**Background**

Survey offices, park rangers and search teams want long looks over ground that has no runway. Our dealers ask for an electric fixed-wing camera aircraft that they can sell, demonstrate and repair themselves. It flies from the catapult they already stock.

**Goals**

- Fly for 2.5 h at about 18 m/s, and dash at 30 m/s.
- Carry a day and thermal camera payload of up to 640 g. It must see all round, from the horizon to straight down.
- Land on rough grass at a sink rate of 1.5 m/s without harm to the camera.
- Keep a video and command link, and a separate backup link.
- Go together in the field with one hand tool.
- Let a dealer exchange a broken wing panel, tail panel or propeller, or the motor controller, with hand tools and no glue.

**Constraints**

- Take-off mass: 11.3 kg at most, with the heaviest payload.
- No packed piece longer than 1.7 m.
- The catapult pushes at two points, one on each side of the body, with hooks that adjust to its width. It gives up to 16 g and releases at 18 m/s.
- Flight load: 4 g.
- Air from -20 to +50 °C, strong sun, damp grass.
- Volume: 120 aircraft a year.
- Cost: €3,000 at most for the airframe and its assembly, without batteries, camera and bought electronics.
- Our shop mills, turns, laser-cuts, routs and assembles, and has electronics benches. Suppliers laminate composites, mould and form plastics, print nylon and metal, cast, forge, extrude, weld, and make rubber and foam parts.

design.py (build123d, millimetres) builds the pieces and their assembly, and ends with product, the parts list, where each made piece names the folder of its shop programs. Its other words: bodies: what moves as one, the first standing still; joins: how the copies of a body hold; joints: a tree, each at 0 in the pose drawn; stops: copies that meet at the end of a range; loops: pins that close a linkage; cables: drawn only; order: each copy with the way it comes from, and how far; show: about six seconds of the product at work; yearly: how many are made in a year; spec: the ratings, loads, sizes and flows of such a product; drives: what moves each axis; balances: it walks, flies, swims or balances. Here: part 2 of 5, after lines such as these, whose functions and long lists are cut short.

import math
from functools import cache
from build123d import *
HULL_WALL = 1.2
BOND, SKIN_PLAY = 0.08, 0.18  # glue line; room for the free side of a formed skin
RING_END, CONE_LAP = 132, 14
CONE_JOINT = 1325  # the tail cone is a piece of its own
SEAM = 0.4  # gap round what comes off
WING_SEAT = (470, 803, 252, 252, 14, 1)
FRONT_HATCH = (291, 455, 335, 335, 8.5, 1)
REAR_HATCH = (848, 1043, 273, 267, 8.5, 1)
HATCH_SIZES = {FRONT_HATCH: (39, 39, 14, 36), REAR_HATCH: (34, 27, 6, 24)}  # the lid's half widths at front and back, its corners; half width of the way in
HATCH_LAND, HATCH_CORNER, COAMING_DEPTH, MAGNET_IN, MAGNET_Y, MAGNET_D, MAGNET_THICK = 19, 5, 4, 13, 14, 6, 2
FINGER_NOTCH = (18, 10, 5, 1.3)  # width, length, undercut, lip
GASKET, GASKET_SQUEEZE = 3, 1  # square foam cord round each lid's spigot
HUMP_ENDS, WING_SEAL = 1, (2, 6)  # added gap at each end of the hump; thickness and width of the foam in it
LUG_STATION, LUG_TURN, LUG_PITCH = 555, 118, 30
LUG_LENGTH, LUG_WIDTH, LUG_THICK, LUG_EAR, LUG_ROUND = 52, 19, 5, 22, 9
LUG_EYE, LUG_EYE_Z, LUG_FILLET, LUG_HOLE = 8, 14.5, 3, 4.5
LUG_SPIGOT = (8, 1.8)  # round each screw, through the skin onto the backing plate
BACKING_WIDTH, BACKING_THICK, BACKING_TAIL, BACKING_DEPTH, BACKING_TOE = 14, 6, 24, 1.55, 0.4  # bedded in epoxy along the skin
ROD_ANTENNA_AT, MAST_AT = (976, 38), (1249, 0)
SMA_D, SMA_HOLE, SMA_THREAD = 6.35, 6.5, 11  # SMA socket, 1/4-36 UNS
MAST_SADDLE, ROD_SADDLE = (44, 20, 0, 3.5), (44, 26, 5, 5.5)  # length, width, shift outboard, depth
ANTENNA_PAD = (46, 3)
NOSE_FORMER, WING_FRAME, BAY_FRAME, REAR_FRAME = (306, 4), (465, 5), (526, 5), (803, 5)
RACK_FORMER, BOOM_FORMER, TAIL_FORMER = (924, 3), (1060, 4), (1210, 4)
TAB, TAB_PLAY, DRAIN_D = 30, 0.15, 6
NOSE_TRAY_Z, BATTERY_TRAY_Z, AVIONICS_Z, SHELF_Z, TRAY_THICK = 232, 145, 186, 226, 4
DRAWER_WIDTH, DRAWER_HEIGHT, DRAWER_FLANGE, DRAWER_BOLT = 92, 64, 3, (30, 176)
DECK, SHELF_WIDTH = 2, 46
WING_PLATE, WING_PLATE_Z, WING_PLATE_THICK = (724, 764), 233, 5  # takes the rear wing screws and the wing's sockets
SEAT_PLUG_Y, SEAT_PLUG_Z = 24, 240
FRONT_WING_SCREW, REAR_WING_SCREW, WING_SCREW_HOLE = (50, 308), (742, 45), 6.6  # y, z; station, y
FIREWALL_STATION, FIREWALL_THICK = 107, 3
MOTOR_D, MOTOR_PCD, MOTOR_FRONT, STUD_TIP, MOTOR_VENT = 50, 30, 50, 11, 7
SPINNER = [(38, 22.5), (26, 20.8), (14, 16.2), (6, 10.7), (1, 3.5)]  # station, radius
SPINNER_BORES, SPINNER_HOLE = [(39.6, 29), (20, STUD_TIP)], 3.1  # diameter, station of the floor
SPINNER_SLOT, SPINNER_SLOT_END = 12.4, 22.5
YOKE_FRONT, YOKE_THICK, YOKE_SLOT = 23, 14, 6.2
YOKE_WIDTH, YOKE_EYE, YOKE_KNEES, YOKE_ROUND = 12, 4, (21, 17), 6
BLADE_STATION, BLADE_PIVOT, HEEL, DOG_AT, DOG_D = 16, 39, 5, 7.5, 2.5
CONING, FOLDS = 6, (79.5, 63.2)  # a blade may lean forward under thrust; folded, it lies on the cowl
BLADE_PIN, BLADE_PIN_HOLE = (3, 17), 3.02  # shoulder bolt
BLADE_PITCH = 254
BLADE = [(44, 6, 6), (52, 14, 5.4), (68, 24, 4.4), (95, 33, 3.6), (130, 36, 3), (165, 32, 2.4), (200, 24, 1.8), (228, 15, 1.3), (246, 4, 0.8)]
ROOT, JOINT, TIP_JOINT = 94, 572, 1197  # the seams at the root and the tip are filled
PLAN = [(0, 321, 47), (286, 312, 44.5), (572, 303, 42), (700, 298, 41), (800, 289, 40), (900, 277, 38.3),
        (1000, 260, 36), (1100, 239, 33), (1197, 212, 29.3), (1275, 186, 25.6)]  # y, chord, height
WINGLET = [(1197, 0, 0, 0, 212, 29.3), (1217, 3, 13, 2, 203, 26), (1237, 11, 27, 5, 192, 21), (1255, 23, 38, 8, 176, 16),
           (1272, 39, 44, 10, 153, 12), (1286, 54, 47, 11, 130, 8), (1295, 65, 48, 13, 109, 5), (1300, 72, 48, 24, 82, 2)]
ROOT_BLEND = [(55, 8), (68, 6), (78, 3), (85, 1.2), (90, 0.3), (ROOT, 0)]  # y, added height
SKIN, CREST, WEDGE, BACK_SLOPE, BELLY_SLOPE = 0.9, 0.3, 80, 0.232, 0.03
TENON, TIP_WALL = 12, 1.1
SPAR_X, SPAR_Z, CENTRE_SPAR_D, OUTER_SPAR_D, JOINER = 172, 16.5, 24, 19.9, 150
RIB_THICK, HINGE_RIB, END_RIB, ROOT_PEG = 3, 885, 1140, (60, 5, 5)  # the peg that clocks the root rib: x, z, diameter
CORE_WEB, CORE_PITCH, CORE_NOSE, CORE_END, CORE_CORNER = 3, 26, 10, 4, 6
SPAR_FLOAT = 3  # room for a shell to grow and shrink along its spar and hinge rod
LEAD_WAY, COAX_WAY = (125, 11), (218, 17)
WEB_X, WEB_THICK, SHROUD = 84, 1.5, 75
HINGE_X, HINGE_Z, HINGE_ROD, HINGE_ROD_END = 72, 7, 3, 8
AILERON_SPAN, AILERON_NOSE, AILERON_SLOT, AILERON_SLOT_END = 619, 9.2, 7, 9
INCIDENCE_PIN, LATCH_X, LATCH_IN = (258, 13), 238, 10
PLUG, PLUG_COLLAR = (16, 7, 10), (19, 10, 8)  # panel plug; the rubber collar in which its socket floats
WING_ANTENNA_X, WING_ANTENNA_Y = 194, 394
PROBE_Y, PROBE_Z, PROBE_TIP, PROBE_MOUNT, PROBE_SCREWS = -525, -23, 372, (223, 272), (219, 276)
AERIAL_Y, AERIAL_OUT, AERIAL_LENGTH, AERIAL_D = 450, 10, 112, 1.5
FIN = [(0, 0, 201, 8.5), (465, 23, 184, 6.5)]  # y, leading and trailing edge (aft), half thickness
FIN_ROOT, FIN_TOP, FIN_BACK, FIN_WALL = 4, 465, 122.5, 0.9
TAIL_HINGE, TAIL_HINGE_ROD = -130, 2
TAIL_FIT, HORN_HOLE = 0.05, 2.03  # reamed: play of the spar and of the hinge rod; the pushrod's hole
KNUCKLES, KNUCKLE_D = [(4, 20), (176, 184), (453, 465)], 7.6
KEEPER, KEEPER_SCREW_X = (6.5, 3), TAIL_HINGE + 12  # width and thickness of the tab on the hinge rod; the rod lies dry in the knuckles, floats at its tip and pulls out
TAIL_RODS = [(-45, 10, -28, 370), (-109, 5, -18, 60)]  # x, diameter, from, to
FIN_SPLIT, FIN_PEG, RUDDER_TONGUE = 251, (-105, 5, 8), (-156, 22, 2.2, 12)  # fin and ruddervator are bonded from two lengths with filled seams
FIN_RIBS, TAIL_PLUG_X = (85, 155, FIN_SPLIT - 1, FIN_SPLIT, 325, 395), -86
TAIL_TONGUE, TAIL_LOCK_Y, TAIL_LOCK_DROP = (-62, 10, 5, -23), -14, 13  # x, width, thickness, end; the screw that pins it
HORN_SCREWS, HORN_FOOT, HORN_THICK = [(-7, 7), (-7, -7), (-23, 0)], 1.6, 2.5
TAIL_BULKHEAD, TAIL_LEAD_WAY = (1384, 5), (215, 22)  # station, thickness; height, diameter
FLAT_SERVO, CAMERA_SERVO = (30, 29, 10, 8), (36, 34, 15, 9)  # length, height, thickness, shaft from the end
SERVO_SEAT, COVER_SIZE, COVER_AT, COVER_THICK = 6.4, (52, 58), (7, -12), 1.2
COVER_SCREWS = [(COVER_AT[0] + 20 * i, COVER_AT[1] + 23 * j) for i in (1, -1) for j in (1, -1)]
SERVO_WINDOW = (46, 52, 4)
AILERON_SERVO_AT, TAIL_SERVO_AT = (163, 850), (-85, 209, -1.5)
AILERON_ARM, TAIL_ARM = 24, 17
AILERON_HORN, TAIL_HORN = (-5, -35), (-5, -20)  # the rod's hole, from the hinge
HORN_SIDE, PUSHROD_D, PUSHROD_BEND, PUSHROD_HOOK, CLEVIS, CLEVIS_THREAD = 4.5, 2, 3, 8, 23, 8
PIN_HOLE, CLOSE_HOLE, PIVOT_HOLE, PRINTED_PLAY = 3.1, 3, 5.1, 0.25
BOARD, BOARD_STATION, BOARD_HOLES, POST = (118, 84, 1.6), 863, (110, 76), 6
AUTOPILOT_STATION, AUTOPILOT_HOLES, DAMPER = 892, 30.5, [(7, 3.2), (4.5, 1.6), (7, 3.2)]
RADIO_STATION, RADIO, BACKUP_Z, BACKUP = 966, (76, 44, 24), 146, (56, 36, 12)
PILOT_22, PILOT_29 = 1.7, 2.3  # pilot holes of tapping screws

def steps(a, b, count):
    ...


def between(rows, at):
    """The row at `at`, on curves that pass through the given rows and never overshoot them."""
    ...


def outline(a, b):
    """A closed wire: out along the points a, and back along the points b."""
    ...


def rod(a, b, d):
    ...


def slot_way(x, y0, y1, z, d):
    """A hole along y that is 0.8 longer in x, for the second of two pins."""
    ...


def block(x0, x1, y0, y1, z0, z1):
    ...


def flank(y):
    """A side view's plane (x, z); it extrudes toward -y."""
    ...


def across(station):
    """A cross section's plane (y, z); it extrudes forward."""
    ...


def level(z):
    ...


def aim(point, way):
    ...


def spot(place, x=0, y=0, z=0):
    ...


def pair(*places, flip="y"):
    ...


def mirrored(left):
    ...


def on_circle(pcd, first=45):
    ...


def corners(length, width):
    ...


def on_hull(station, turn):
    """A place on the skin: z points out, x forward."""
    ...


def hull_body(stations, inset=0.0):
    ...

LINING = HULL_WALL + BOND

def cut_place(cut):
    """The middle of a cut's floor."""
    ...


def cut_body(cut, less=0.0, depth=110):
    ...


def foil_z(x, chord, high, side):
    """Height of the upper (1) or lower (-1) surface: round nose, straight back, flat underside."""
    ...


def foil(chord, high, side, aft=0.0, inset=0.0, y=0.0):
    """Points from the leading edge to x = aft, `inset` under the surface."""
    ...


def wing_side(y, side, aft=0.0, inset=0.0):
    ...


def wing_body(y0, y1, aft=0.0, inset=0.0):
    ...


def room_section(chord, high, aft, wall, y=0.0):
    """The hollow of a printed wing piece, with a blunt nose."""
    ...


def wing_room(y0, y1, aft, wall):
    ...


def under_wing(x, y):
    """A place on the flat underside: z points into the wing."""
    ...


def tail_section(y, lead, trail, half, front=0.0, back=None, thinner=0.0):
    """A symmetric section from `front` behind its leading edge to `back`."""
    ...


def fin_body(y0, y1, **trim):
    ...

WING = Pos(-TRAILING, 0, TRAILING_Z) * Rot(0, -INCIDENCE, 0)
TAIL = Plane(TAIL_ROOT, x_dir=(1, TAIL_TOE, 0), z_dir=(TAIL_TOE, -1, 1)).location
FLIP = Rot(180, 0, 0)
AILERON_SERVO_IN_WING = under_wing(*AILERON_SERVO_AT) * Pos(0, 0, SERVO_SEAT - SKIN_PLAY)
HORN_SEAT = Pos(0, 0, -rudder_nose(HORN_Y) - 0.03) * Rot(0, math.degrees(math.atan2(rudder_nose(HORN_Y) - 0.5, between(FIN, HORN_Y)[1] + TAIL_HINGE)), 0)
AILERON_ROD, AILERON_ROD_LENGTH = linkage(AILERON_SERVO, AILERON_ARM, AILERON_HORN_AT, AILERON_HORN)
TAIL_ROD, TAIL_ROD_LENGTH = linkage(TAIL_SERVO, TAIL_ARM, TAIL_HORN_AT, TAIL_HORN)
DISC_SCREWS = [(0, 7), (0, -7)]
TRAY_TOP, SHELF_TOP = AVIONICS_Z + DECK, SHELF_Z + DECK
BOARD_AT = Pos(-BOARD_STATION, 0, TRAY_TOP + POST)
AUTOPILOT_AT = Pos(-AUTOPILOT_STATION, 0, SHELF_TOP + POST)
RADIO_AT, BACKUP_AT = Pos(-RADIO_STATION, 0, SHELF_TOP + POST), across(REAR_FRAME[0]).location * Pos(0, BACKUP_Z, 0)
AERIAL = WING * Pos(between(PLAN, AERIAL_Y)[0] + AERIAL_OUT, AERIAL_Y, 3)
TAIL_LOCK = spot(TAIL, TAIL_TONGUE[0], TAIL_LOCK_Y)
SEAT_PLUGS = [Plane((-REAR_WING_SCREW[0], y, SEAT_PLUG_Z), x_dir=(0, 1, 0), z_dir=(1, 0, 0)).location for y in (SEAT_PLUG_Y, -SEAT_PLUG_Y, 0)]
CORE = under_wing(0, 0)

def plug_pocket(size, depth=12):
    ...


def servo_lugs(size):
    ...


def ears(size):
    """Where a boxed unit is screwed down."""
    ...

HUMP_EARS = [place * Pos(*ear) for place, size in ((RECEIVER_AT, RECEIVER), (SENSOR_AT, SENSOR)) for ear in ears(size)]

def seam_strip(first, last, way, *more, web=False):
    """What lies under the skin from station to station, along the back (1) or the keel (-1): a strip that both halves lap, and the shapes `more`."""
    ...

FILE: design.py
def deck(first, former, width, z, rails, windows, posts):
    """A printed floor with a rail along each side and posts for tapping screws; its tongue goes into the slot of a former"""
    last, half = former[0] - 0.5, width / 2
    with BuildPart() as plate:
        with BuildSketch(level(z)):
            with Locations((-(first + last) / 2, 0)):
                Rectangle(last - first, width)
            for station, length, across_deck in windows:
                with Locations((-station, 0)):
                    RectangleRounded(length, across_deck, 8, mode=Mode.SUBTRACT)
        extrude(amount=DECK)
        add(block(4 - last, -sum(former) - 1, 0.15 - TAB / 2, TAB / 2 - 0.15, z, z + TRAY_THICK - 0.2))
        chamfer(edges().group_by(Axis.X)[0], 0.8)
        add([block(-first, -last, side * (half - 1.5), side * half, z, z + rails) for side in (1, -1)])
        add([rod((p.X, p.Y, z), p, 7) for p in posts])
        add([rod((p.X, p.Y, z), p, PILOT_29) for p in posts], mode=Mode.SUBTRACT)
    return plate.part


def make_avionics_tray():
    """The power board's drawer. With the wing off and two screws out it slides forward, on the slack of its leads, and lifts out ahead of the wing plate"""
    front, (y, z) = REAR_FRAME[0] - DRAWER_FLANGE, DRAWER_BOLT
    with BuildPart() as drawer:
        add(deck(front, RACK_FORMER, DRAWER_WIDTH, AVIONICS_Z, 11, [(BOARD_STATION, 88, 60)], [spot(BOARD_AT, *p) for p in corners(*BOARD_HOLES)]))
        with BuildSketch(across(REAR_FRAME[0])), Locations((y, z), (-y, z)):  # two ears, between which the cradle's lever passes
            Polygon((-6, -6), (6, -6), (12, TRAY_TOP - z), (-12, TRAY_TOP - z), align=None)
            Circle(3.6 / 2, mode=Mode.SUBTRACT)
        extrude(amount=DRAWER_FLANGE)
    return drawer.part


def make_avionics_shelf():
    """Close under the rear hatch: autopilot and main radio, with all their screws, plugs and coaxial nuts, lie inside its opening and lift straight out"""
    posts = [spot(AUTOPILOT_AT, *p) for p in corners(AUTOPILOT_HOLES, AUTOPILOT_HOLES)] + [spot(RADIO_AT, *p) for p in ears(RADIO)]
    windows = [(AUTOPILOT_STATION, 20, 20), (RADIO_STATION, 64, 28), (RADIO_STATION + 67, 30, 28)]
    with BuildPart() as shelf:
        add(deck(AUTOPILOT_STATION - 21, BOOM_FORMER, SHELF_WIDTH, SHELF_Z, DECK + POST - 0.5, windows, posts))
    return shelf.part


def magnet_places(cut):
    return [cut_place(cut) * Pos(*p) for p in corners(cut[1] - cut[0] - 2 * MAGNET_IN, 2 * MAGNET_Y)]


def way_in(cut, less=0.0):
    """Length, width and corner radius of the opening under a hatch."""
    return cut[1] - cut[0] - 2 * (HATCH_LAND + less), 2 * (HATCH_SIZES[cut][-1] - less), HATCH_CORNER - less


def hatch_corners(cut, reach, wider=0.0):
    front, back = (half + wider for half in HATCH_SIZES[cut][:2])
    return [(reach, -front), (reach, front), (-reach, back), (-reach, -back)]


def coaming(cut, first, last):
    """The ledge under a hatch, walled at both ends, and the back's seam strip from station to station"""
    place = cut_place(cut)
    underside = Face(Wire.make_polygon([(x, y, -COAMING_DEPTH) for x, y in hatch_corners(cut, (cut[1] - cut[0]) / 2 + 4, 7)]))
    with BuildPart() as ledge:
        add(seam_strip(first + TAB_PLAY, last - TAB_PLAY, 1, place * Solid.extrude(underside, (0, 0, 25))))
        add(cut_body(cut), mode=Mode.SUBTRACT)
        with BuildSketch(Plane(place)):
            RectangleRounded(*way_in(cut))
        extrude(amount=10, both=True, mode=Mode.SUBTRACT)
        add([p * rod((0, 0, 1), (0, 0, -MAGNET_THICK - 0.05), MAGNET_D + 0.2) for p in magnet_places(cut)], mode=Mode.SUBTRACT)
    return ledge.part


def hatch(cut):
    half_length, corner, place = (cut[1] - cut[0]) / 2, HATCH_SIZES[cut][2], cut_place(cut)
    stations, (length, width, _) = steps(cut[0] - 6, cut[1] + 6, 8), way_in(cut, GASKET - GASKET_SQUEEZE + 1.5)
    notch_width, notch_length, undercut, lip = FINGER_NOTCH
    with BuildPart() as lid:
        add(hull_body(stations))
        add(Pos(0, 0, 0.03 - SEAM) * cut_body(cut, SEAM), mode=Mode.INTERSECT)
        with BuildSketch(Plane(place)):
            Polygon(*hatch_corners(cut, half_length - 1.5), align=None)
            fillet(vertices(), corner)
        extrude(amount=12, both=True, mode=Mode.INTERSECT)
        with BuildSketch(Plane(place).offset(0.3)):
            RectangleRounded(*way_in(cut, GASKET - GASKET_SQUEEZE))
        extrude(amount=-GASKET - 1.3)
        add(hull_body(stations, HULL_WALL) & place * block(-length / 2, length / 2, -width / 2, width / 2, -6, 12), mode=Mode.SUBTRACT)
        add([p * rod((0, 0, -1), (0, 0, MAGNET_THICK + 0.1), MAGNET_D + 0.2) for p in magnet_places(cut)], mode=Mode.SUBTRACT)
        with BuildSketch(Plane(place)), Locations((half_length, 0)):
            RectangleRounded(2 * notch_length, notch_width, 4)
        extrude(amount=12, both=True, mode=Mode.SUBTRACT)
        add(hull_body(stations, lip) & place * block(half_length - notch_length - undercut, half_length, 0.5 - notch_width / 2, notch_width / 2 - 0.5, -1, 12), mode=Mode.SUBTRACT)
    return lid.part


def gasket(cut):
    """Bonded round a lid's spigot; it is squeezed by a third in the opening"""
    with BuildPart() as ring:
        with BuildSketch():
            RectangleRounded(*way_in(cut, -GASKET_SQUEEZE))
            RectangleRounded(*way_in(cut, GASKET - GASKET_SQUEEZE), mode=Mode.SUBTRACT)
        extrude(amount=GASKET)
    return ring.part


def make_front_gasket():
    return gasket(FRONT_HATCH)


def make_rear_gasket():
    return gasket(REAR_HATCH)


def make_front_coaming():
    return coaming(FRONT_HATCH, RING_END, WING_FRAME[0])


def make_rear_coaming():
    return coaming(REAR_HATCH, sum(REAR_FRAME), BOOM_FORMER[0])


def make_front_hatch():
    return hatch(FRONT_HATCH)


def make_rear_hatch():
    return hatch(REAR_HATCH)


def saddle(at, length, width, shift, depth):
    """Seats an antenna's socket and spreads a knock into the skin"""
    with BuildPart() as seat:
        with BuildSketch(Plane(on_hull(*at)).offset(-depth)):
            with Locations((0, shift)):
                RectangleRounded(length, width, 5)
            Circle(SMA_HOLE / 2, mode=Mode.SUBTRACT)
        extrude(amount=depth)
        add(hull_body(steps(at[0] - 30, at[0] + 30, 3), LINING), mode=Mode.INTERSECT)
    return seat.part


def make_mast_saddle():
    """The mast's seat is part of the boom's upper seam strip"""
    length, width, _, depth = MAST_SADDLE
    place = on_hull(*MAST_AT)
    with BuildPart() as seat:
        add(seam_strip(sum(BOOM_FORMER) + TAB_PLAY, CONE_JOINT - CONE_LAP - TAB_PLAY, 1, place * block(-length / 2, length / 2, -width / 2 - 2, width / 2 + 2, -depth, 1)))
        add(place * rod((0, 0, -depth - 1), (0, 0, 1), SMA_HOLE), mode=Mode.SUBTRACT)
    return seat.part


def make_rod_saddle_left():
    return saddle(ROD_ANTENNA_AT, *ROD_SADDLE)


def make_rod_saddle_right():
    return mirrored(make_rod_saddle_left())


def make_antenna_pad():
    """Under the socket of a wing antenna"""
    with BuildPart() as pad:
        with BuildSketch():
            Circle(ANTENNA_PAD[0] / 2)
            Circle(SMA_HOLE / 2, mode=Mode.SUBTRACT)
        extrude(amount=ANTENNA_PAD[1])
    return pad.part


LUG_FRONT = LUG_LENGTH - LUG_PITCH / 2 - 10  # the ear's front face, from the middle of the screws


def make_launch_lug():
    """The catapult's carriage takes the aircraft by these ears: 887 N each at 16 g is 180 MPa at the front screw, and 360 if one ear takes all; 7075-T6 yields at 500.

    The screws clamp its two spigots on the backing plate, and no plastic.
    """
    screws_at = (LUG_PITCH / 2, -LUG_PITCH / 2)
    with BuildPart() as lug:
        with BuildSketch(Plane.XZ):
            Polygon((LUG_FRONT - LUG_LENGTH, 0), (LUG_FRONT, 0), (LUG_FRONT, LUG_EAR), (LUG_FRONT - LUG_THICK, LUG_EAR),
                    (LUG_FRONT - LUG_THICK, LUG_THICK), (LUG_FRONT - LUG_LENGTH, LUG_THICK), align=None)
            fillet(vertices().sort_by_distance((LUG_FRONT - LUG_THICK, LUG_THICK))[0], LUG_FILLET)
        extrude(amount=LUG_WIDTH / 2, both=True)
        fillet(edges().filter_by(Axis.Z).group_by(Axis.X)[0] + edges().filter_by(Axis.X).group_by(Axis.Z)[-1], LUG_ROUND)
        add([rod((x, 0, 0), (x, 0, -LUG_SPIGOT[1]), LUG_SPIGOT[0]) for x in screws_at])
        add([rod((x, 0, -LUG_SPIGOT[1]), (x, 0, LUG_EAR), LUG_HOLE) for x in screws_at], mode=Mode.SUBTRACT)
        add(rod((LUG_FRONT - LUG_THICK, 0, LUG_EYE_Z), (LUG_FRONT, 0, LUG_EYE_Z), LUG_EYE), mode=Mode.SUBTRACT)
    return lug.part


def make_backing_plate():
    """Tapped for the lug's screws; it carries the ear's moment into the bay frame and the wing frame, at 280 MPa in a 16 g launch"""
    front = LUG_STATION - WING_FRAME[0] + 2
    with BuildPart() as plate:
        with BuildSketch():
            with Locations(((front - BACKING_TAIL) / 2, 0)):
                RectangleRounded(front + BACKING_TAIL, BACKING_WIDTH, 2)
            with GridLocations(LUG_PITCH, 0, 2, 1):
                Circle(4 / 2, mode=Mode.SUBTRACT)
        extrude(amount=BACKING_THICK)
    return plate.part


def make_tail_cone():
    stations = [*steps(CONE_JOINT, 1465, 7), 1482, 1496, 1508, 1517, 1524, 1529, 1533, 1536]
    tongue_x, width, thick, end = TAIL_TONGUE
    sockets = [rod((x, low - 5, 0), (x, 0, 0), d + 3.5) for x, d, low, _ in TAIL_RODS]
    sockets += [block(tongue_x - width / 2 - 2, tongue_x + width / 2 + 2, end + 1, 0, -thick / 2 - 2, thick / 2 + 2)]
    fairing = Solid.make_loft([tail_section(y, -swell, 205, FIN[0][3] + swell * 0.7, back=136) for y, swell in ((-9, 3), (FIN_ROOT - 0.1, 1))])
    (spar_x, spar_d, spar_end, _), (dowel_x, dowel_d, dowel_end, _) = TAIL_RODS
    ways = [rod((spar_x, spar_end - 1, 0), (spar_x, 6, 0), spar_d + TAIL_FIT), slot_way(dowel_x, dowel_end - 0.5, 6, 0, dowel_d + 0.1)]
    ways += [block(tongue_x - width / 2 - 0.3, tongue_x + width / 2 + 0.3, end - 0.5, 6, -thick / 2 - 0.3, thick / 2 + 0.3)]
    room = KEEPER[0] / 2 + 0.4  # round the hinge keeper and its screw
    ways += [Pos(TAIL_PLUG_X, 0) * plug_pocket(PLUG_COLLAR), block(TAIL_HINGE - room, KEEPER_SCREW_X + room, FIN_ROOT - KEEPER[1] - 3, 6, -room, room)]
    locks = pair(Pos(TAIL_LOCK - Vector(0, 0, TAIL_LOCK_DROP)))  # each panel's screw goes up from the keel, in a well
    with BuildPart() as cone:
        add(hull_body(stations))
        add(hull_body([CONE_JOINT - CONE_LAP, CONE_JOINT + 1], LINING))
        add(hull_body([CONE_JOINT - CONE_LAP - 1, CONE_JOINT + 4], LINING + 1.3), mode=Mode.SUBTRACT)
        add(hull_body([CONE_JOINT + 3, *stations[1:-2]], HULL_WALL), mode=Mode.SUBTRACT)
        lead_z, lead_d = TAIL_LEAD_WAY  # a bulkhead ties the two spar sockets together
        add(hull_body([TAIL_BULKHEAD[0], sum(TAIL_BULKHEAD)], HULL_WALL / 2) - rod((-CONE_JOINT, 0, lead_z), (-stations[-1], 0, lead_z), lead_d))
        add([lock * rod((0, 0, -40), (0, 0, TAIL_LOCK_DROP + 8), 9.4) & hull_body(stations[2:7], HULL_WALL / 2) for lock in locks])
        for shape in (fairing, *sockets):
            add([TAIL * shape, mirror(TAIL * shape, Plane.XZ, mode=Mode.PRIVATE)])
        for shape in ways:
            add([TAIL * shape, mirror(TAIL * shape, Plane.XZ, mode=Mode.PRIVATE)], mode=Mode.SUBTRACT)
        add([lock * rod((0, 0, low), (0, 0, high), d) for lock in locks for low, high, d in ((-40, 0, 6.4), (0, 5, 4), (5, TAIL_LOCK_DROP + 6, 3.2))], mode=Mode.SUBTRACT)
    return cone.part


# ======== Propeller

def make_spinner():
    (wide, step), (narrow, floor) = SPINNER_BORES
    back, tip = SPINNER[0], SPINNER[-1]
    with BuildPart() as spinner:
        with BuildSketch(Plane.XY):
            with BuildLine():
                ThreePointArc([(-s, r) for s, r in SPINNER[:3]])
                ThreePointArc([(-s, r) for s, r in SPINNER[2:]])
                Polyline((-tip[0], tip[1]), (-tip[0], SPINNER_HOLE / 2), (-floor, SPINNER_HOLE / 2), (-floor, narrow / 2), (-step, narrow / 2), (-step, wide / 2), (-back[0], wide / 2), (-back[0], back[1]))
            make_face()
        revolve(axis=Axis.X)
        add(block(-SPINNER_SLOT_END, -back[0], -30, 30, -SPINNER_SLOT / 2, SPINNER_SLOT / 2), mode=Mode.SUBTRACT)
    return spinner.part


def yoke_outline():
    """Hub and both cranks, seen along the blades' bolts."""
    (front_knee, back_knee), front, back = YOKE_KNEES, -YOKE_FRONT, -YOKE_FRONT - YOKE_THICK
    ahead, behind = YOKE_EYE - BLADE_STATION, -YOKE_EYE - BLADE_STATION
    half = [(front, front_knee), (ahead, front_knee + ahead - front), (ahead, BLADE_PIVOT), (behind, BLADE_PIVOT), (behind, back_knee + behind - back), (back, back_knee)]
    with BuildSketch() as side:
        Polygon(*half, *((x, -y) for x, y in reversed(half)), align=None)
        fillet([v for v in vertices() if abs(v.Y) < BLADE_PIVOT - 1], YOKE_ROUND)
        with Locations((-BLADE_STATION, BLADE_PIVOT), (-BLADE_STATION, -BLADE_PIVOT)):
            Circle(YOKE_EYE)
    return side.sketch


def make_yoke():
    """Driven by two dogs on the motor's flange"""
    with BuildPart() as yoke:
        extrude(yoke_outline(), amount=YOKE_WIDTH / 2, both=True)
        with BuildSketch(across(YOKE_FRONT)):
            Circle(8.1 / 2)
            with GridLocations(2 * DOG_AT, 0, 2, 1):
                Circle(DOG_D / 2 + 0.05)
        extrude(amount=-YOKE_THICK, mode=Mode.SUBTRACT)
        with Locations((-BLADE_STATION, BLADE_PIVOT), (-BLADE_STATION, -BLADE_PIVOT)):
            Cylinder(BLADE_PIN_HOLE / 2, YOKE_WIDTH, mode=Mode.SUBTRACT)
            Box(4 * YOKE_EYE, 2 * HEEL, YOKE_SLOT, mode=Mode.SUBTRACT)
    return yoke.part


def make_propeller_blade():
    """Straight from its hinge to its tip. A heel keeps it from swinging far forward; outboard of its neck the twist is true to the pitch."""
    sections = []
    for radius, chord, thick in BLADE:
        angle = min(math.degrees(math.atan2(BLADE_PITCH, 2 * math.pi * radius)), (radius - BLADE[0][0]) * 1.3)
        place = Pos(0, radius - BLADE_PIVOT, 0) * Rot(0, -angle, 0)
        sides = [[(share * thick * (math.sin(math.pi * t) * (1 + 0.25 * math.cos(math.pi * t)) if 0 < t < 1 else 0), 0, -chord / 2 * math.cos(math.pi * t)) for t in steps(0, 1, 8)] for share in (0.55, -0.45)]
        sections.append(outline(*sides).moved(place))
    with BuildPart() as blade:
        with BuildSketch():
            Circle(HEEL - 0.5)
            Polygon(Vector(3, -HEEL).rotate(Axis.Z, CONING), (4.2, 0), (3.6, 7), (0.5, 13), (-0.5, 13), (-3.2, 7), (-4.2, 0), align=None)
            Circle(3.03 / 2, mode=Mode.SUBTRACT)
        extrude(amount=YOKE_SLOT / 2 - 0.04, both=True)
        add(Solid.make_loft(sections))
    return blade.part

def make_motor_stator():
    with BuildPart() as stator:
        with BuildSketch(across(FIREWALL_STATION)):
            Circle(MOTOR_D / 2 - 3)
        extrude(amount=8)
        add(rod((8 - FIREWALL_STATION, 0, 0), (-MOTOR_FRONT - 5, 0, 0), MOTOR_D - 8))
        add(rod((-FIREWALL_STATION, 0, 0), (-MOTOR_FRONT, 0, 0), 8.1), mode=Mode.SUBTRACT)
        add([rod((-FIREWALL_STATION, y, z), (7 - FIREWALL_STATION, y, z), 4) for y, z in on_circle(MOTOR_PCD)], mode=Mode.SUBTRACT)
        add([rod((-FIREWALL_STATION, y, z), (-MOTOR_FRONT, y, z), MOTOR_VENT) for y, z in on_circle(MOTOR_PCD, 0)], mode=Mode.SUBTRACT)
    return stator.part


def make_motor_rotor():
    """Vented bell, shaft and propeller stud, M8"""
    flange = YOKE_FRONT + YOKE_THICK
    with BuildPart() as rotor:
        with BuildSketch(across(FIREWALL_STATION - 8.5)):
            Circle(MOTOR_D / 2)
        extrude(amount=FIREWALL_STATION - 8.5 - MOTOR_FRONT)
        chamfer(edges().group_by(Axis.X)[-1], 3)
        add(rod((-FIREWALL_STATION, 0, 0), (-MOTOR_FRONT - 4.8, 0, 0), MOTOR_D - 7), mode=Mode.SUBTRACT)
        with BuildSketch(across(MOTOR_FRONT + 5)), PolarLocations(MOTOR_PCD / 2 + 1, 6):
            Circle(5)
        extrude(amount=5, mode=Mode.SUBTRACT)
        add([rod((-MOTOR_FRONT, 0, 0), (-flange, 0, 0), 20), rod((1 - FIREWALL_STATION, 0, 0), (-STUD_TIP, 0, 0), 8)])
        add([rod((-flange, y, 0), (4 - flange, y, 0), DOG_D) for y in (DOG_AT, -DOG_AT)])
        add(rod((-STUD_TIP, 0, 0), (-STUD_TIP - 10, 0, 0), 3), mode=Mode.SUBTRACT)
    return rotor.part


# ======== Wing

def make_hump():
    """The middle of the wing, which closes the fuselage between two frames; two thumb screws hold its front from the battery bay, two its back from the camera bay."""
    first, last, seat = WING_SEAT[:3]
    stations = steps(first - 8, last + 8, 14)
    root = Solid.make_loft([outline(*(foil(between(PLAN, y)[0], between(PLAN, y)[1] + swell, side, y=y) for side in (1, -1))) for y, swell in ROOT_BLEND])
    room = Solid.make_loft([room_section(between(PLAN, y)[0], between(PLAN, y)[1] + swell, 16, 1.5, y) for y, swell in (*ROOT_BLEND[:-1], (ROOT - 1.5, 0))], True)
    room = room.fuse(*(rod((x, 60, z), (x, ROOT + 20, z), 16) for x, z in (LEAD_WAY, COAX_WAY)))
    bosses = pair(aim((-first, *FRONT_WING_SCREW), (-1, 0, 0)))
    (station, screw_y), foot = REAR_WING_SCREW, WING_PLATE_Z + WING_PLATE_THICK
    posts = pair(Pos(-station, screw_y, foot))
    ends = (first + HUMP_ENDS, last - HUMP_ENDS, *WING_SEAT[2:])
    web = WING * block(SPAR_X - HULL_WALL / 2, SPAR_X + HULL_WALL / 2, -90, 90, SPAR_Z, 100)
    inside = (cut_body(ends, SEAM + 2) + block(-first - 15, -last + 15, -100, 100, seat - 5, seat + 10)) - web
    with BuildPart() as hump:
        add(hull_body(stations))
        add(cut_body(ends, SEAM), mode=Mode.INTERSECT)
        add([WING * root, mirror(WING * root, Plane.XZ, mode=Mode.PRIVATE)])
        add(hull_body(stations, HULL_WALL) & inside, mode=Mode.SUBTRACT)
        add([WING * room, mirror(WING * room, Plane.XZ, mode=Mode.PRIVATE)], mode=Mode.SUBTRACT)
        add(WING * rod((SPAR_X, 1 - ROOT, SPAR_Z), (SPAR_X, ROOT - 1, SPAR_Z), CENTRE_SPAR_D + 2.6))
        add([boss * rod((0, 0, 0), (0, 0, 15), 14) for boss in bosses])
        add([WING * rod((ROOT_PEG[0], side * (ROOT - 1), ROOT_PEG[1]), (ROOT_PEG[0], side * (ROOT + RIB_THICK), ROOT_PEG[1]), ROOT_PEG[2]) for side in (1, -1)])
        roof = hull_body(stations, HULL_WALL / 2)  # posts for the satellite receiver and the air-speed sensor
        add([ear * rod((0, 0, 2), (0, 0, 40), 7) & roof for ear in HUMP_EARS])
        add([ear * rod((0, 0, 2), (0, 0, 11), PILOT_29) for ear in HUMP_EARS], mode=Mode.SUBTRACT)
        add([post * rod((0, 0, 0), (0, 0, 80), 14) & roof for post in posts])  # the rear screws' posts, webbed to the sides, and the bar for the plugs
        add([block(-station - 0.8, -station + 0.8, side * screw_y, side * ROOT, seat + 2, seat + 70) & roof for side in (1, -1)])
        add(block(-station - 5.5, -station + 5.5, -screw_y, screw_y, SEAT_PLUG_Z + 0.2, SEAT_PLUG_Z + 9))
        add([place * plug_pocket(PLUG) for place in SEAT_PLUGS], mode=Mode.SUBTRACT)
        add([place * rod((0, 0, 0), (0, 0, 16), 7) for place in bosses + posts], mode=Mode.SUBTRACT)
        add(WING * rod((SPAR_X, -120, SPAR_Z), (SPAR_X, 120, SPAR_Z), CENTRE_SPAR_D + 0.2), mode=Mode.SUBTRACT)
        with BuildSketch(across(first + 20)), Locations((0, seat + 22)):
            RectangleRounded(80, 102, 6)  # room for the rear pack and the arming socket's nuts
        extrude(amount=25, mode=Mode.SUBTRACT)
    return hump.part


CENTRE_STATIONS, OUTER_STATIONS = steps(ROOT - 20, JOINT + 20, 8), steps(JOINT - 20, TIP_JOINT + 20, 14)


@cache
def wing_skin(outer, side):
    """The upper (1) or lower (-1) skin of the left centre wing or outer panel, parted on the chord."""
    stations, aft, first, last = (OUTER_STATIONS, SHROUD, JOINT + SEAM, TIP_JOINT - BOND) if outer else (CENTRE_STATIONS, 0.5, ROOT + BOND, JOINT - SEAM)
    sheet = Solid.make_loft([outline(wing_side(y, side, aft), wing_side(y, side, aft, SKIN)) for y in stations])
    return sheet & block(-10, 400, first, last, side * BOND, side * 60)


def drilled(skin, holes):
    with BuildPart() as piece:
        add(skin)
        add([place * rod((0, 0, 3), (0, 0, -3), d) for place, d in holes], mode=Mode.SUBTRACT)
    return piece.part


def lower_holes(side):
    holes = [(WING_ANTENNA_X, side * WING_ANTENNA_Y, SMA_HOLE), (LATCH_X, side * (JOINT - LATCH_IN), 8.5)]
    if side < 0:
        holes += [(x, PROBE_Y, 2.5) for x in PROBE_SCREWS] + [(PROBE_MOUNT[0] + 19, PROBE_Y, 9)]
    return [(under_wing(x, y) * FLIP, d) for x, y, d in holes]


AERIAL_HOLE = [(aim((between(PLAN, AERIAL_Y)[0] - 1, AERIAL_Y, 4), (1, 0, 0)), 3)]


def make_centre_upper_skin_left():
    return drilled(wing_skin(False, 1), AERIAL_HOLE)


def make_centre_upper_skin_right():
    return mirrored(wing_skin(False, 1))


def make_centre_lower_skin_left():
    return drilled(wing_skin(False, -1), lower_holes(1))


def make_centre_lower_skin_right():
    return drilled(mirrored(wing_skin(False, -1)), lower_holes(-1))


def make_outer_upper_skin_left():
    with BuildPart() as skin:
        add(wing_skin(True, 1))
    return skin.part


def make_outer_upper_skin_right():
    return mirrored(make_outer_upper_skin_left())


WINDOW_AT = spot(AILERON_SERVO_IN_WING, *COVER_AT, -SERVO_SEAT)


def make_outer_lower_skin_left():
    with BuildPart() as skin:
        add(wing_skin(True, -1))
        with BuildSketch(), Locations((WINDOW_AT.X, WINDOW_AT.Y)):
            RectangleRounded(*SERVO_WINDOW)
        extrude(amount=-20, mode=Mode.SUBTRACT)
    return skin.part


def make_outer_lower_skin_right():
    return mirrored(make_outer_lower_skin_left())


def rib(y):
    """A plywood rib from y outward, cut to its outer face"""
    outer, chord = y > JOINT, between(PLAN, y)[0]
    aft = WEB_X + WEB_THICK if outer else 14
    with BuildPart() as plate:
        with BuildSketch():
            add(Face(outline(*([(p.X, p.Z, 0) for p in wing_side(y + RIB_THICK, side, aft, SKIN + BOND)] for side in (-1, 1)))))
            with Locations((SPAR_X, SPAR_Z)):
                Circle(((OUTER_SPAR_D if outer else CENTRE_SPAR_D) + 0.2) / 2, mode=Mode.SUBTRACT)
            with Locations(LEAD_WAY):
                SlotOverall(40, 16, rotation=5, mode=Mode.SUBTRACT)
            if chord > 270:
                with Locations((COAX_WAY[0] + (chord - 270) / 3, COAX_WAY[1] - 1)):
                    SlotOverall(chord - 235, 22, mode=Mode.SUBTRACT)
            if y == ROOT:
                with Locations(ROOT_PEG[:2]):
                    Circle(ROOT_PEG[2] / 2 + 0.1, mode=Mode.SUBTRACT)
            if y == HINGE_RIB:
                with Locations((HINGE_X + 10, HINGE_Z)):
                    SlotCenterToCenter(20, 11)
                with Locations((HINGE_X, HINGE_Z)):
                    Circle((HINGE_ROD + 0.2) / 2, mode=Mode.SUBTRACT)
        extrude(amount=RIB_THICK, dir=(0, 0, 1))
    return plate.part


def make_centre_rib_root():
    return rib(ROOT)


def make_panel_rib_outer():
    return rib(END_RIB)


def make_hinge_rib():
    return rib(HINGE_RIB)


# Ladders routed from structural foam lie from rib to rib. They space the ribs, set the twist, back the skins' seams, and tie the skins to each other.
# Each shell is bonded to its carbon spar at the root only, and slides on it elsewhere, so heat lengthens it (2 at 65 C) without stress.
# Between webs 23 apart a skin buckles at 13 MPa; sun on the upper skin alone asks 2.2, and each g up to 1 more
CORE_SPANS = {"centre": (ROOT + RIB_THICK + BOND, JOINT - TENON - BOND), "inner": (JOINT + TENON + BOND, HINGE_RIB - BOND), "outer": (HINGE_RIB + RIB_THICK + BOND, END_RIB - BOND)}
CORE_FLOOR = SKIN + BOND


def core_side(y, face):
    """Points of a core's upper (1) or lower (-1) surface from its nose aft; the wing's flat underside is z = 0."""
    return [spot(CORE.inverse(), *p) for p in wing_side(y, face, SHROUD if y > JOINT else 8, CORE_FLOOR)]


def core_back(bay):
    return 15 if bay == "centre" else WEB_X + WEB_THICK + 1


def spar_way(bay):
    """The spar's slot: x from and to, and the height of its notches."""
    middle, half = spot(CORE.inverse(), SPAR_X, 0, SPAR_Z), (CENTRE_SPAR_D if bay == "centre" else OUTER_SPAR_D) / 2 + 0.15
    return middle.X - half, middle.X + half, middle.Z + half


def core_slots(bay):
    """The corners of each slot; those ahead of the spar taper with the wing."""
    (first, last), (aft, fore, _) = CORE_SPANS[bay], spar_way(bay)
    y0, y1 = first + CORE_END, last - CORE_END
    slots = [[(aft, y0), (fore, y0), (fore, y1), (aft, y1)]]
    for start, ends in ((core_back(bay), (aft - CORE_WEB,) * 2), (fore, [between(PLAN, y)[0] - CORE_NOSE for y in (y0, y1)])):
        count = min(math.ceil((sum(ends) / 2 - start) / CORE_PITCH), int((ends[1] - start) / (CORE_WEB + 2 * CORE_CORNER + 2)))  # none narrower than the cutter
        root, tip = (steps(start, end, count) for end in ends)
        slots += [[(root[k] + CORE_WEB, y0), (root[k + 1], y0), (tip[k + 1], y1), (tip[k] + CORE_WEB, y1)] for k in range(len(root) - 1)]
    return slots


def core_pockets(bay, side):
    """Notches and pockets in a core's underside: corners, height."""
    (first, last), (aft, fore, high) = CORE_SPANS[bay], spar_way(bay)
    root, tip, lead = (first - 10, first + 25), (last - 25, last + 10), (LEAD_WAY[0] - 8, LEAD_WAY[0] + 18)
    pockets = [(aft, fore, *end, high) for end in (root, tip)]
    if bay == "inner":  # servo lead; servo frame
        pockets += [(*lead, *root, 22), (AILERON_SERVO_AT[0] - 40, AILERON_SERVO_AT[0] + 39, AILERON_SERVO_AT[1] - 56, tip[1], 16)]
    if bay == "centre":  # leads and hoses; antenna pad; latch, and probe pad or the aerial's lead
        pockets += [(*lead, *root, 22), (*lead, *tip, 22), (COAX_WAY[0] - 18, COAX_WAY[0] + 18, *root, 30)]
        pockets += [(WING_ANTENNA_X - 25, WING_ANTENNA_X + 25, WING_ANTENNA_Y - 25, WING_ANTENNA_Y + 25, 8)]
        pockets += [(LATCH_X - 14, LATCH_X + 14, *tip, 24), (LATCH_X - 12, PLAN[0][1] + 10, AERIAL_Y - 7, AERIAL_Y + 7, 17)] if side > 0 else [(PROBE_SCREWS[0] - 10, PROBE_SCREWS[1] + 9, -PROBE_Y - 20, tip[1], 24)]
    return [([(x0, y0), (x1, y0), (x1, y1), (x0, y1)], height) for x0, x1, y0, y1, height in pockets]


def core_body(bay):
    return Solid.make_loft([outline(core_side(y, 1), core_side(y, -1)) for y in steps(*CORE_SPANS[bay], 6)])


def core(bay, side):
    first, last = CORE_SPANS[bay]
    with BuildPart() as foam:
        add(core_body(bay))
        add(block(core_back(bay), 400, first - 1, last + 1, -10, 80), mode=Mode.INTERSECT)
        for rooms, height in [(core_slots(bay), 80), *(([points], height) for points, height in core_pockets(bay, side))]:
            with BuildSketch(level(height)):
                for points in rooms:
                    Polygon(*points, align=None)
                fillet(vertices(), CORE_CORNER)
            extrude(amount=height + 5, dir=(0, 0, -1), mode=Mode.SUBTRACT)
    return foam.part if side > 0 else mirrored(foam.part)


def make_centre_core_left():
    return core("centre", 1)


def make_centre_core_right():
    return core("centre", -1)


def make_inner_core_left():
    return core("inner", 1)


def make_inner_core_right():
    return core("inner", -1)


def make_outer_core_left():
    return core("outer", 1)


def make_outer_core_right():
    return core("outer", -1)


def make_rear_web():
    """Closes the outer panel ahead of the aileron; of the skins' own plastic, so that it grows with them"""
    low, high = (foil_z(WEB_X, *between(PLAN, TIP_JOINT), side) - side * (SKIN + BOND + 0.03) for side in (-1, 1))
    first, last = JOINT + TENON + 0.2, TIP_JOINT - TENON - 0.2
    with BuildPart() as web:
        with BuildSketch():
            with Locations(((first + last) / 2 - HINGE_RIB - RIB_THICK / 2, (low + high) / 2)):
                Rectangle(last - first, high - low)
            with Locations((0, HINGE_Z)):
                Rectangle(RIB_THICK + TAB_PLAY, 11 + TAB_PLAY, mode=Mode.SUBTRACT)
        extrude(amount=WEB_THICK)
    return web.part


def joint_rib(way, aft, spar_d):
    """A flanged rib at the panel joint, inboard (-1) or outboard (1) of it"""
    far, (pin_x, pin_z), (plug_x, plug_z) = JOINT + way * TENON, INCIDENCE_PIN, LEAD_WAY
    pin_way = rod((pin_x, JOINT, pin_z), (pin_x, far, pin_z), 6.2) if way > 0 else slot_way(pin_x, far, JOINT, pin_z, 6.2)
    with BuildPart() as flanged:
        add(wing_body(*sorted((JOINT, far)), aft, SKIN + BOND))
        add(wing_room(*sorted((JOINT + way * 2.5, far + way)), aft + 14, SKIN + 1.4), mode=Mode.SUBTRACT)
        add([rod((SPAR_X, JOINT, SPAR_Z), (SPAR_X, far, SPAR_Z), spar_d + 4), rod((pin_x, JOINT, pin_z), (pin_x, far, pin_z), 11)])
        size = PLUG if way > 0 else PLUG_COLLAR
        add(block(plug_x - size[0] / 2 - 2, plug_x + size[0] / 2 + 2, JOINT, JOINT + way * 9, plug_z - size[1] / 2 - 2, plug_z + size[1] / 2 + 2))
        add([rod((SPAR_X, JOINT, SPAR_Z), (SPAR_X, far, SPAR_Z), spar_d + 0.2), pin_way], mode=Mode.SUBTRACT)
        add(Pos(plug_x, JOINT, plug_z) * plug_pocket(size), mode=Mode.SUBTRACT)
    return flanged.part


@cache
def make_joint_rib_left():
    y = JOINT - LATCH_IN
    with BuildPart() as piece:
        add(joint_rib(-1, 14, CENTRE_SPAR_D))
        add(block(LATCH_X - 9, LATCH_X + 9, JOINT - 19, JOINT - 1, -6.4, 13))
        add(block(LATCH_X - 7.2, LATCH_X + 7.2, JOINT - 20, JOINT, 2, 10.3), mode=Mode.SUBTRACT)
        add([rod((LATCH_X, y, -10), (LATCH_X, y, 14), 4.5), rod((LATCH_X, y, -10), (LATCH_X, y, -2), 8.5)], mode=Mode.SUBTRACT)
    return piece.part


def make_joint_rib_right():
    return mirrored(make_joint_rib_left())


@cache
def make_root_rib_left():
    y = JOINT - LATCH_IN
    with BuildPart() as piece:
        add(joint_rib(1, WEB_X, OUTER_SPAR_D))
        add(block(LATCH_X - 7, LATCH_X + 7, JOINT - 17, JOINT + 2, 2.05, 10.05))  # the tongue that the latch screw holds
        chamfer(edges().group_by(Axis.Y)[0], 1)
        with BuildSketch(flank(JOINT + 3)), Locations((HINGE_X + 8, HINGE_Z)):
            SlotCenterToCenter(16, 14)
        extrude(amount=3)
        add([rod((LATCH_X, y, 0), (LATCH_X, y, 12), 5), rod((HINGE_X, JOINT, HINGE_Z), (HINGE_X, JOINT + 3, HINGE_Z), HINGE_ROD + PRINTED_PLAY)], mode=Mode.SUBTRACT)
    return piece.part


def make_root_rib_right():
    return mirrored(make_root_rib_left())


@cache
def make_wing_tip_left():
    skins, rooms = [], []
    for y, z, slope, x, chord, high in WINGLET:
        place = Location((x, y, z), (slope, 0, 0))
        skins.append(outline(*(foil(chord, high, side) for side in (1, -1))).moved(place))
        if high > 10:
            rooms.append(room_section(chord, high, 22, TIP_WALL).moved(place))
    hinge = [(HINGE_X, TIP_JOINT + depth, HINGE_Z) for depth in (0, HINGE_ROD_END + SPAR_FLOAT, HINGE_ROD_END + SPAR_FLOAT + 2.5)]  # the hinge rod, bonded in the root rib, slides in here
    with BuildPart() as tip:
        add(Solid.make_loft(skins))
        add(wing_body(TIP_JOINT - TENON, TIP_JOINT, WEB_X, SKIN + 2 * BOND))
        add(Solid.make_loft(rooms) - block(0, 250, TIP_JOINT - 1, TIP_JOINT + 2, -20, 40) - rod(hinge[0], hinge[2], 9), mode=Mode.SUBTRACT)
        add(wing_room(TIP_JOINT - TENON - 1, TIP_JOINT + 3, WEB_X + 3, SKIN + 1.6), mode=Mode.SUBTRACT)
        add(rod(hinge[0], hinge[1], HINGE_ROD + 0.2), mode=Mode.SUBTRACT)
    return tip.part


def make_wing_tip_right():
    return mirrored(make_wing_tip_left())


def aileron_profile():
    """Round nose, hinge bore and three cells."""
    with BuildSketch() as skin:
        with BuildLine():
            ThreePointArc((-2, AILERON_NOSE - 0.2), (AILERON_NOSE, 0), (0, -AILERON_NOSE))
            Polyline((0, -AILERON_NOSE), (-HINGE_X, -HINGE_Z - SKIN), (-HINGE_X, -HINGE_Z + SKIN), (-2, AILERON_NOSE - 0.2))
        make_face()
    with BuildSketch() as cells:
        add(skin.sketch)
        offset(amount=-SKIN)
        with Locations((0, 0), (-28, 0)):
            Rectangle(SKIN, 30, mode=Mode.SUBTRACT)
        with Locations((-HINGE_X, 0)):
            Rectangle(16, 30, mode=Mode.SUBTRACT)
        Circle(HINGE_ROD / 2 + 1, mode=Mode.SUBTRACT)
        Circle(HINGE_ROD / 2 + 0.1)
    return skin.sketch - cells.sketch


def make_aileron():
    with BuildPart() as aileron:
        extrude(Plane.XZ * aileron_profile(), amount=AILERON_SPAN / 2, both=True)
        with BuildSketch(), Locations((10 - AILERON_SLOT_END / 2, 0)):
            SlotOverall(20 + AILERON_SLOT_END, AILERON_SLOT)
        extrude(amount=20, both=True, mode=Mode.SUBTRACT)
    return aileron.part


def make_probe_mount():
    back, front = PROBE_MOUNT
    with BuildPart() as mount:
        with BuildSketch(flank(PROBE_Y + 8)):
            Polygon((back, -5), (back + 15, PROBE_Z - 8), (front, PROBE_Z - 8), (front, -5), align=None)
            fillet(vertices().sort_by_distance((back + 15, PROBE_Z - 8))[0], 7)
        extrude(amount=16)
        fillet(edges().filter_by(Axis.X).group_by(Axis.Z)[0], 4)
        with BuildSketch(Plane(under_wing(sum(PROBE_SCREWS) / 2, PROBE_Y)).offset(-COVER_THICK)):
            RectangleRounded(PROBE_SCREWS[1] - PROBE_SCREWS[0] + 8, 20, 4)
        extrude(amount=4)
        add(wing_body(PROBE_Y - 12, PROBE_Y + 12, 0, -SKIN_PLAY), mode=Mode.SUBTRACT)
        add(rod((back + 16, PROBE_Y, PROBE_Z), (front, PROBE_Y, PROBE_Z), 9.15), mode=Mode.SUBTRACT)
        add(rod((back + 19, PROBE_Y, PROBE_Z), (back + 19, PROBE_Y, 0), 9), mode=Mode.SUBTRACT)
        add([under_wing(x, PROBE_Y) * rod((0, 0, -2), (0, 0, 3), 2.5) for x in PROBE_SCREWS], mode=Mode.SUBTRACT)
    return mount.part


def make_probe_pad():
    """Takes the mount's screws"""
    place = under_wing(sum(PROBE_SCREWS) / 2, PROBE_Y)
    with BuildPart() as pad:
        add(place * block(-33, 33, -14, 14, 0, 3))
        add([under_wing(x, PROBE_Y) * rod((0, 0, 1), (0, 0, 8), 6.5) for x in PROBE_SCREWS])
        add(wing_body(PROBE_Y - 20, PROBE_Y + 20, 14, SKIN + BOND), mode=Mode.INTERSECT)
        add([under_wing(x, PROBE_Y) * rod((0, 0, 0), (0, 0, 9), PILOT_22) for x in PROBE_SCREWS], mode=Mode.SUBTRACT)
        add(under_wing(PROBE_MOUNT[0] + 19, PROBE_Y) * rod((0, 0, 0), (0, 0, 9), 9), mode=Mode.SUBTRACT)
    return pad.part


def make_aerial_base():
    """Saddle on the leading edge for the two halves of the wire aerial."""
    with BuildPart() as base:
        with BuildSketch(Plane.XY):
            Polygon((3, 0), (3, 4), (-4, 4.5), (-7, 6), (-AERIAL_OUT - 5, 6), (-AERIAL_OUT - 5, 0), align=None)
        revolve(axis=Axis.X)
        add(AERIAL.inverse() * WING * wing_body(AERIAL_Y - 10, AERIAL_Y + 10, 0, -SKIN_PLAY), mode=Mode.SUBTRACT)
        add(rod((0, 0, -8), (0, 0, 8), 4.5))  # sleeve
        add([rod((0, 0, -8), (0, 0, 8), AERIAL_D + 0.15), rod((-1, 0, 0.5), (-20, 0, 1), 3)], mode=Mode.SUBTRACT)
    return base.part


def bent_wire(d, first, radius, angle, second):
    """Along +x, then one bend toward +y."""
    with BuildPart() as wire:
        with BuildLine() as path:
            straight = Line((0, 0), (first, 0))
            bend = JernArc(straight @ 1, straight % 1, radius, angle)
            Line(bend @ 1, bend @ 1 + (bend % 1) * second)
        with BuildSketch(Plane.YZ):
            Circle(d / 2)
        sweep(path=path.line)
    return wire.part


def make_upper_aerial():
    with BuildPart() as wire:
        Cylinder(AERIAL_D / 2, AERIAL_LENGTH, align=(Align.CENTER, Align.CENTER, Align.MIN))
    return wire.part


LOWER_AERIAL = (AERIAL_D, 22, 10, 11, 91)  # wire, first leg, radius, angle, second leg


def make_lower_aerial():
    return bent_wire(*LOWER_AERIAL)


# ======== Servos and linkages

def servo_pocket():
    """Room for a flat servo, its arm and its lugs, from the cover's side."""
    length, height, thick, shaft = FLAT_SERVO
    case = block(-shaft - 0.3, length - shaft + 0.3, -height - 6.5, 4, -12, thick / 2 + 0.3)
    return case.fuse(*(block(x - 3.3, x + 3.3, y - 3.3, y + 3.3, -12, 0.75) for x, y in servo_lugs(FLAT_SERVO)))


def servo_pilots():
    return [rod((x, y, 0), (x, y, 6.1), PILOT_22) for x, y in servo_lugs(FLAT_SERVO)] + [rod((x, y, -8), (x, y, 0), PILOT_22) for x, y in COVER_SCREWS]


def make_servo_frame_left():
    """Bonded behind the window in the lower skin"""
    with BuildPart() as frame:
        with BuildSketch(level(-SERVO_SEAT)), Locations(COVER_AT):
            RectangleRounded(SERVO_WINDOW[0] - 0.4, SERVO_WINDOW[1] - 0.4, SERVO_WINDOW[2])
        extrude(amount=2)
        with BuildSketch(level(SKIN_PLAY + SKIN + BOND - SERVO_SEAT)), Locations(COVER_AT):
            RectangleRounded(COVER_SIZE[0] + 4, COVER_SIZE[1] + 2, 6)
        extrude(amount=1.2)
        add([rod((x, y, -5), (x, y, 1.5), 5.5) for x, y in COVER_SCREWS])
        add([block(x - 2.7 - 2.5 * (x < 0), x + 2.7 + 2.5 * (x > 0), y - 5, y + 5, -5, 7.2) for x, y in servo_lugs(FLAT_SERVO)])
        add([servo_pocket(), *servo_pilots()], mode=Mode.SUBTRACT)
    return frame.part


def make_servo_frame_right():
    return mirrored(make_servo_frame_left())


def blister(depth, half_width, less):
    with BuildPart() as body:
        with BuildSketch(Plane.XZ):
            with Locations((4, -SERVO_SEAT)):
                Ellipse(25 - less, depth - less)
            with Locations((-4 - less, -SERVO_SEAT)):
                Rectangle(16 + 2 * less, 2 * (depth - less))
            with Locations((-32 - 2 * less, 0)):
                Rectangle(40, 100, mode=Mode.SUBTRACT)
        extrude(amount=half_width - less, both=True)
        fillet([e for e in edges() if abs(e.center().Y) > 1 and e.center().X > -11], 4.5 - less)
    return body.part & block(-30, 40, -20, 20, -60, -SERVO_SEAT + less)


def servo_cover(arm):
    with BuildPart() as cover:
        with BuildSketch(level(-SERVO_SEAT)), Locations(COVER_AT):
            RectangleRounded(*COVER_SIZE, 6)
        extrude(amount=-COVER_THICK)
        add(blister(arm + 1.5, 7.5, 0))
        add(blister(arm + 1.5, 7.5, COVER_THICK), mode=Mode.SUBTRACT)
        add([rod((x, y, -10), (x, y, 0), 2.5) for x, y in COVER_SCREWS], mode=Mode.SUBTRACT)
        add(block(-25, -10, -3.5, 3.5, -10, 0), mode=Mode.SUBTRACT)  # passes over the clevis
    return cover.part


def make_wing_servo_cover_left():
    return servo_cover(AILERON_ARM)


def make_wing_servo_cover_right():
    return mirrored(servo_cover(AILERON_ARM))


def make_tail_servo_cover_left():
    return servo_cover(TAIL_ARM)


def make_tail_servo_cover_right():
    return mirrored(servo_cover(TAIL_ARM))


def horn_blade(hole, foot, length):
    x, z = hole
    with BuildPart() as blade:
        with BuildSketch(Plane.XZ):
            Polygon((-length, foot), (x - 4, z), (x + 4, z), (0, foot), align=None)
            with Locations(hole):
                Circle(4)
                Circle(HORN_HOLE / 2, mode=Mode.SUBTRACT)
        extrude(amount=HORN_THICK / 2, both=True)
    return blade.part


def make_aileron_horn():
    rise = (AILERON_NOSE - HINGE_Z - SKIN) / HINGE_X  # of the aileron's underside
    top = -AILERON_NOSE - BOND
    with BuildPart() as horn:
        with BuildSketch(Plane.XZ):
            Polygon((-26, top + 26 * rise), (-26, top - 0.9), (-1, top - 1.2), (-1, top + rise), align=None)
        extrude(amount=8, both=True)
        add(horn_blade(AILERON_HORN, top - 0.6, 14))
    return horn.part


def make_tail_horn():
    with BuildPart() as horn:
        with BuildSketch(Plane(HORN_SEAT).offset(-HORN_FOOT)):
            Polygon(*HORN_SCREWS, align=None)
            offset(amount=3)
        extrude(amount=HORN_FOOT, dir=Plane(HORN_SEAT).z_dir)
        add(horn_blade(TAIL_HORN, HORN_SEAT.position.Z + 0.5, 20))
        add(HORN_SEAT * block(-40, 10, -20, 20, 0, 10), mode=Mode.SUBTRACT)
        add([HORN_SEAT * rod((x, y, -HORN_FOOT - 0.01), (x, y, 1), 2.5) for x, y in HORN_SCREWS], mode=Mode.SUBTRACT)
    return horn.part


def pushrod_legs(length):
    """Wire, first leg, radius, angle, second leg; the first starts in the clevis."""
    return PUSHROD_D, length - CLEVIS + CLEVIS_THREAD - PUSHROD_BEND, PUSHROD_BEND, 90, PUSHROD_HOOK - PUSHROD_BEND


def make_aileron_pushrod():
    return bent_wire(*pushrod_legs(AILERON_ROD_LENGTH))


def make_tail_pushrod():
    return bent_wire(*pushrod_legs(TAIL_ROD_LENGTH))


def make_clevis():
    with BuildPart() as clevis:
        add(rod((3, 0, 0), (-CLEVIS, 0, 0), 5.5))
        chamfer(edges().filter_by(GeomType.CIRCLE), 0.8)
        Box(20, 2.2, 8, mode=Mode.SUBTRACT)
        add([rod((0, -3, 0), (0, 3, 0), 1.98), rod((-CLEVIS, 0, 0), (CLEVIS_THREAD + 3 - CLEVIS, 0, 0), 2)], mode=Mode.SUBTRACT)
    return clevis.part


def servo_case(size):
    length, height, thick, shaft = size
    with BuildPart() as case:
        add(block(-shaft, length - shaft, -4 - height, -4, -thick / 2, thick / 2))
        fillet(edges().filter_by(Axis.Y), 1)
        for x, y in servo_lugs(size):
            add(block(x - 3, x + 3, y - 3, y + 3, -0.75, 0.75))
            add(rod((x, y, -1), (x, y, 1), 2.4), mode=Mode.SUBTRACT)
        add(rod((0, -4, 0), (0, -12, 0), 5.1), mode=Mode.SUBTRACT)
        add(block(-2, 6, -4 - height, -height, -2.5, 2.5), mode=Mode.SUBTRACT)  # socket for its lead
    return case.part


def servo_output(arm, thick=2, hole=HORN_HOLE):
    """Splined shaft with its arm, or with a tapped disc"""
    with BuildPart() as output:
        add([rod((0, -11.9, 0), (0, 0, 0), 5), rod((0, -3.9, 0), (0, 0, 0), 7)])
        with BuildSketch(Plane.XZ):
            if arm:
                Circle(3.5)
                with Locations((0, -arm / 2)):
                    SlotCenterToCenter(arm, hole + 3, rotation=90)
                with Locations((0, -arm)):
                    Circle(hole / 2, mode=Mode.SUBTRACT)
            else:
                Circle(10)
                with Locations(DISC_SCREWS):
                    Circle(1, mode=Mode.SUBTRACT)
        extrude(amount=thick / 2, both=True)
    return output.part

# ======== Tail

@cache
def fin():
    """The left fin, in the tail's frame."""
    servo, (peg_x, _, peg_length) = Pos(*TAIL_SERVO_AT), FIN_PEG
    ribs = [block(0, -130, y, y + 1, -10, 10).cut(*(rod((x, y - 1, 0), (x, y + 2, 0), 5.5) for x in (-18 - y / 25, -70, TAIL_PLUG_X))) for y in FIN_RIBS]
    keep = ribs + [rod((x, 0, 0), (x, top + 2, 0), d + 2.2) for x, d, _, top in TAIL_RODS]
    keep += [block(x - d / 3, x + d / 3, 0, top + 2, -10, 10) for x, d, _, top in TAIL_RODS]
    keep += [rod((peg_x, FIN_SPLIT, 0), (peg_x, FIN_SPLIT + peg_length + 2, 0), 12)]
    keep += [block(TAIL_PLUG_X - 10, TAIL_PLUG_X + 10, 0, FIN_ROOT + 9, -10, 10), block(-FIN_BACK, KEEPER_SCREW_X + 7, 0, FIN_ROOT + 10, -10, 10)]
    keep += [servo * rod((x, y, -10), (x, y, 12), 5.5) for x, y in COVER_SCREWS] + [servo * rod((x, y, -10), (x, y, 12), 10) for x, y in servo_lugs(FLAT_SERVO)]
    room = fin_body(FIN_ROOT + 2.5, FIN_TOP + 1, front=3, back=FIN_BACK - 1.2, thinner=FIN_WALL)
    for shape in keep:
        room -= shape
    with BuildPart() as panel:
        add(fin_body(FIN_ROOT, FIN_TOP, back=FIN_BACK))
        add(room, mode=Mode.SUBTRACT)
        with BuildSketch(Plane(servo).offset(-SERVO_SEAT)), Locations(COVER_AT):
            RectangleRounded(COVER_SIZE[0] - 1, COVER_SIZE[1] - 1, 5.5)
        extrude(amount=2.6)
        for low, high in KNUCKLES:
            add([rod((TAIL_HINGE, low, 0), (TAIL_HINGE, high, 0), KNUCKLE_D), block(TAIL_HINGE, 0.5 - FIN_BACK, low, high, -3, 3)])
        x, width, thick, end = TAIL_TONGUE  # a screw from under the tail cone pins this tongue
        add(block(x - width / 2, x + width / 2, end, FIN_ROOT + 1, -thick / 2, thick / 2))
        chamfer(edges().group_by(Axis.Y)[0], 1)
        add(TAIL.inverse() * rod(TAIL_LOCK - Vector(0, 0, 8), TAIL_LOCK + Vector(0, 0, 8), 3.2), mode=Mode.SUBTRACT)
        add([servo * shape for shape in (servo_pocket(), *servo_pilots())], mode=Mode.SUBTRACT)
        add([rod((x, 0, 0), (x, top + 0.5, 0), d + 0.2) for x, d, _, top in TAIL_RODS], mode=Mode.SUBTRACT)
        add([rod((x, top, 0), (x, top + 4, 0), 4) for x, d, _, top in TAIL_RODS], mode=Mode.SUBTRACT)  # powder ways
        add(rod((TAIL_HINGE, 0, 0), (TAIL_HINGE, FIN_TOP, 0), TAIL_HINGE_ROD + TAIL_FIT), mode=Mode.SUBTRACT)  # reamed
        add(rod((KEEPER_SCREW_X, 0, 0), (KEEPER_SCREW_X, FIN_ROOT + 8, 0), PILOT_29), mode=Mode.SUBTRACT)
        add(Pos(TAIL_PLUG_X, FIN_ROOT) * plug_pocket(PLUG), mode=Mode.SUBTRACT)
    return panel.part


@cache
def make_fin_left():
    x, d, length = FIN_PEG
    with BuildPart() as lower:
        add(fin() & block(10, -140, -30, FIN_SPLIT, -20, 20))
        add(rod((x, FIN_SPLIT - 1, 0), (x, FIN_SPLIT + length, 0), d - 0.2))
    return lower.part


def make_fin_top():
    x, d, length = FIN_PEG
    with BuildPart() as upper:
        add(fin() & block(10, -140, FIN_SPLIT, FIN_TOP + 1, -20, 20))
        add(rod((x, FIN_SPLIT, 0), (x, FIN_SPLIT + length + 3, 0), d), mode=Mode.SUBTRACT)
    return upper.part


def make_fin_right():
    return mirrored(make_fin_left())
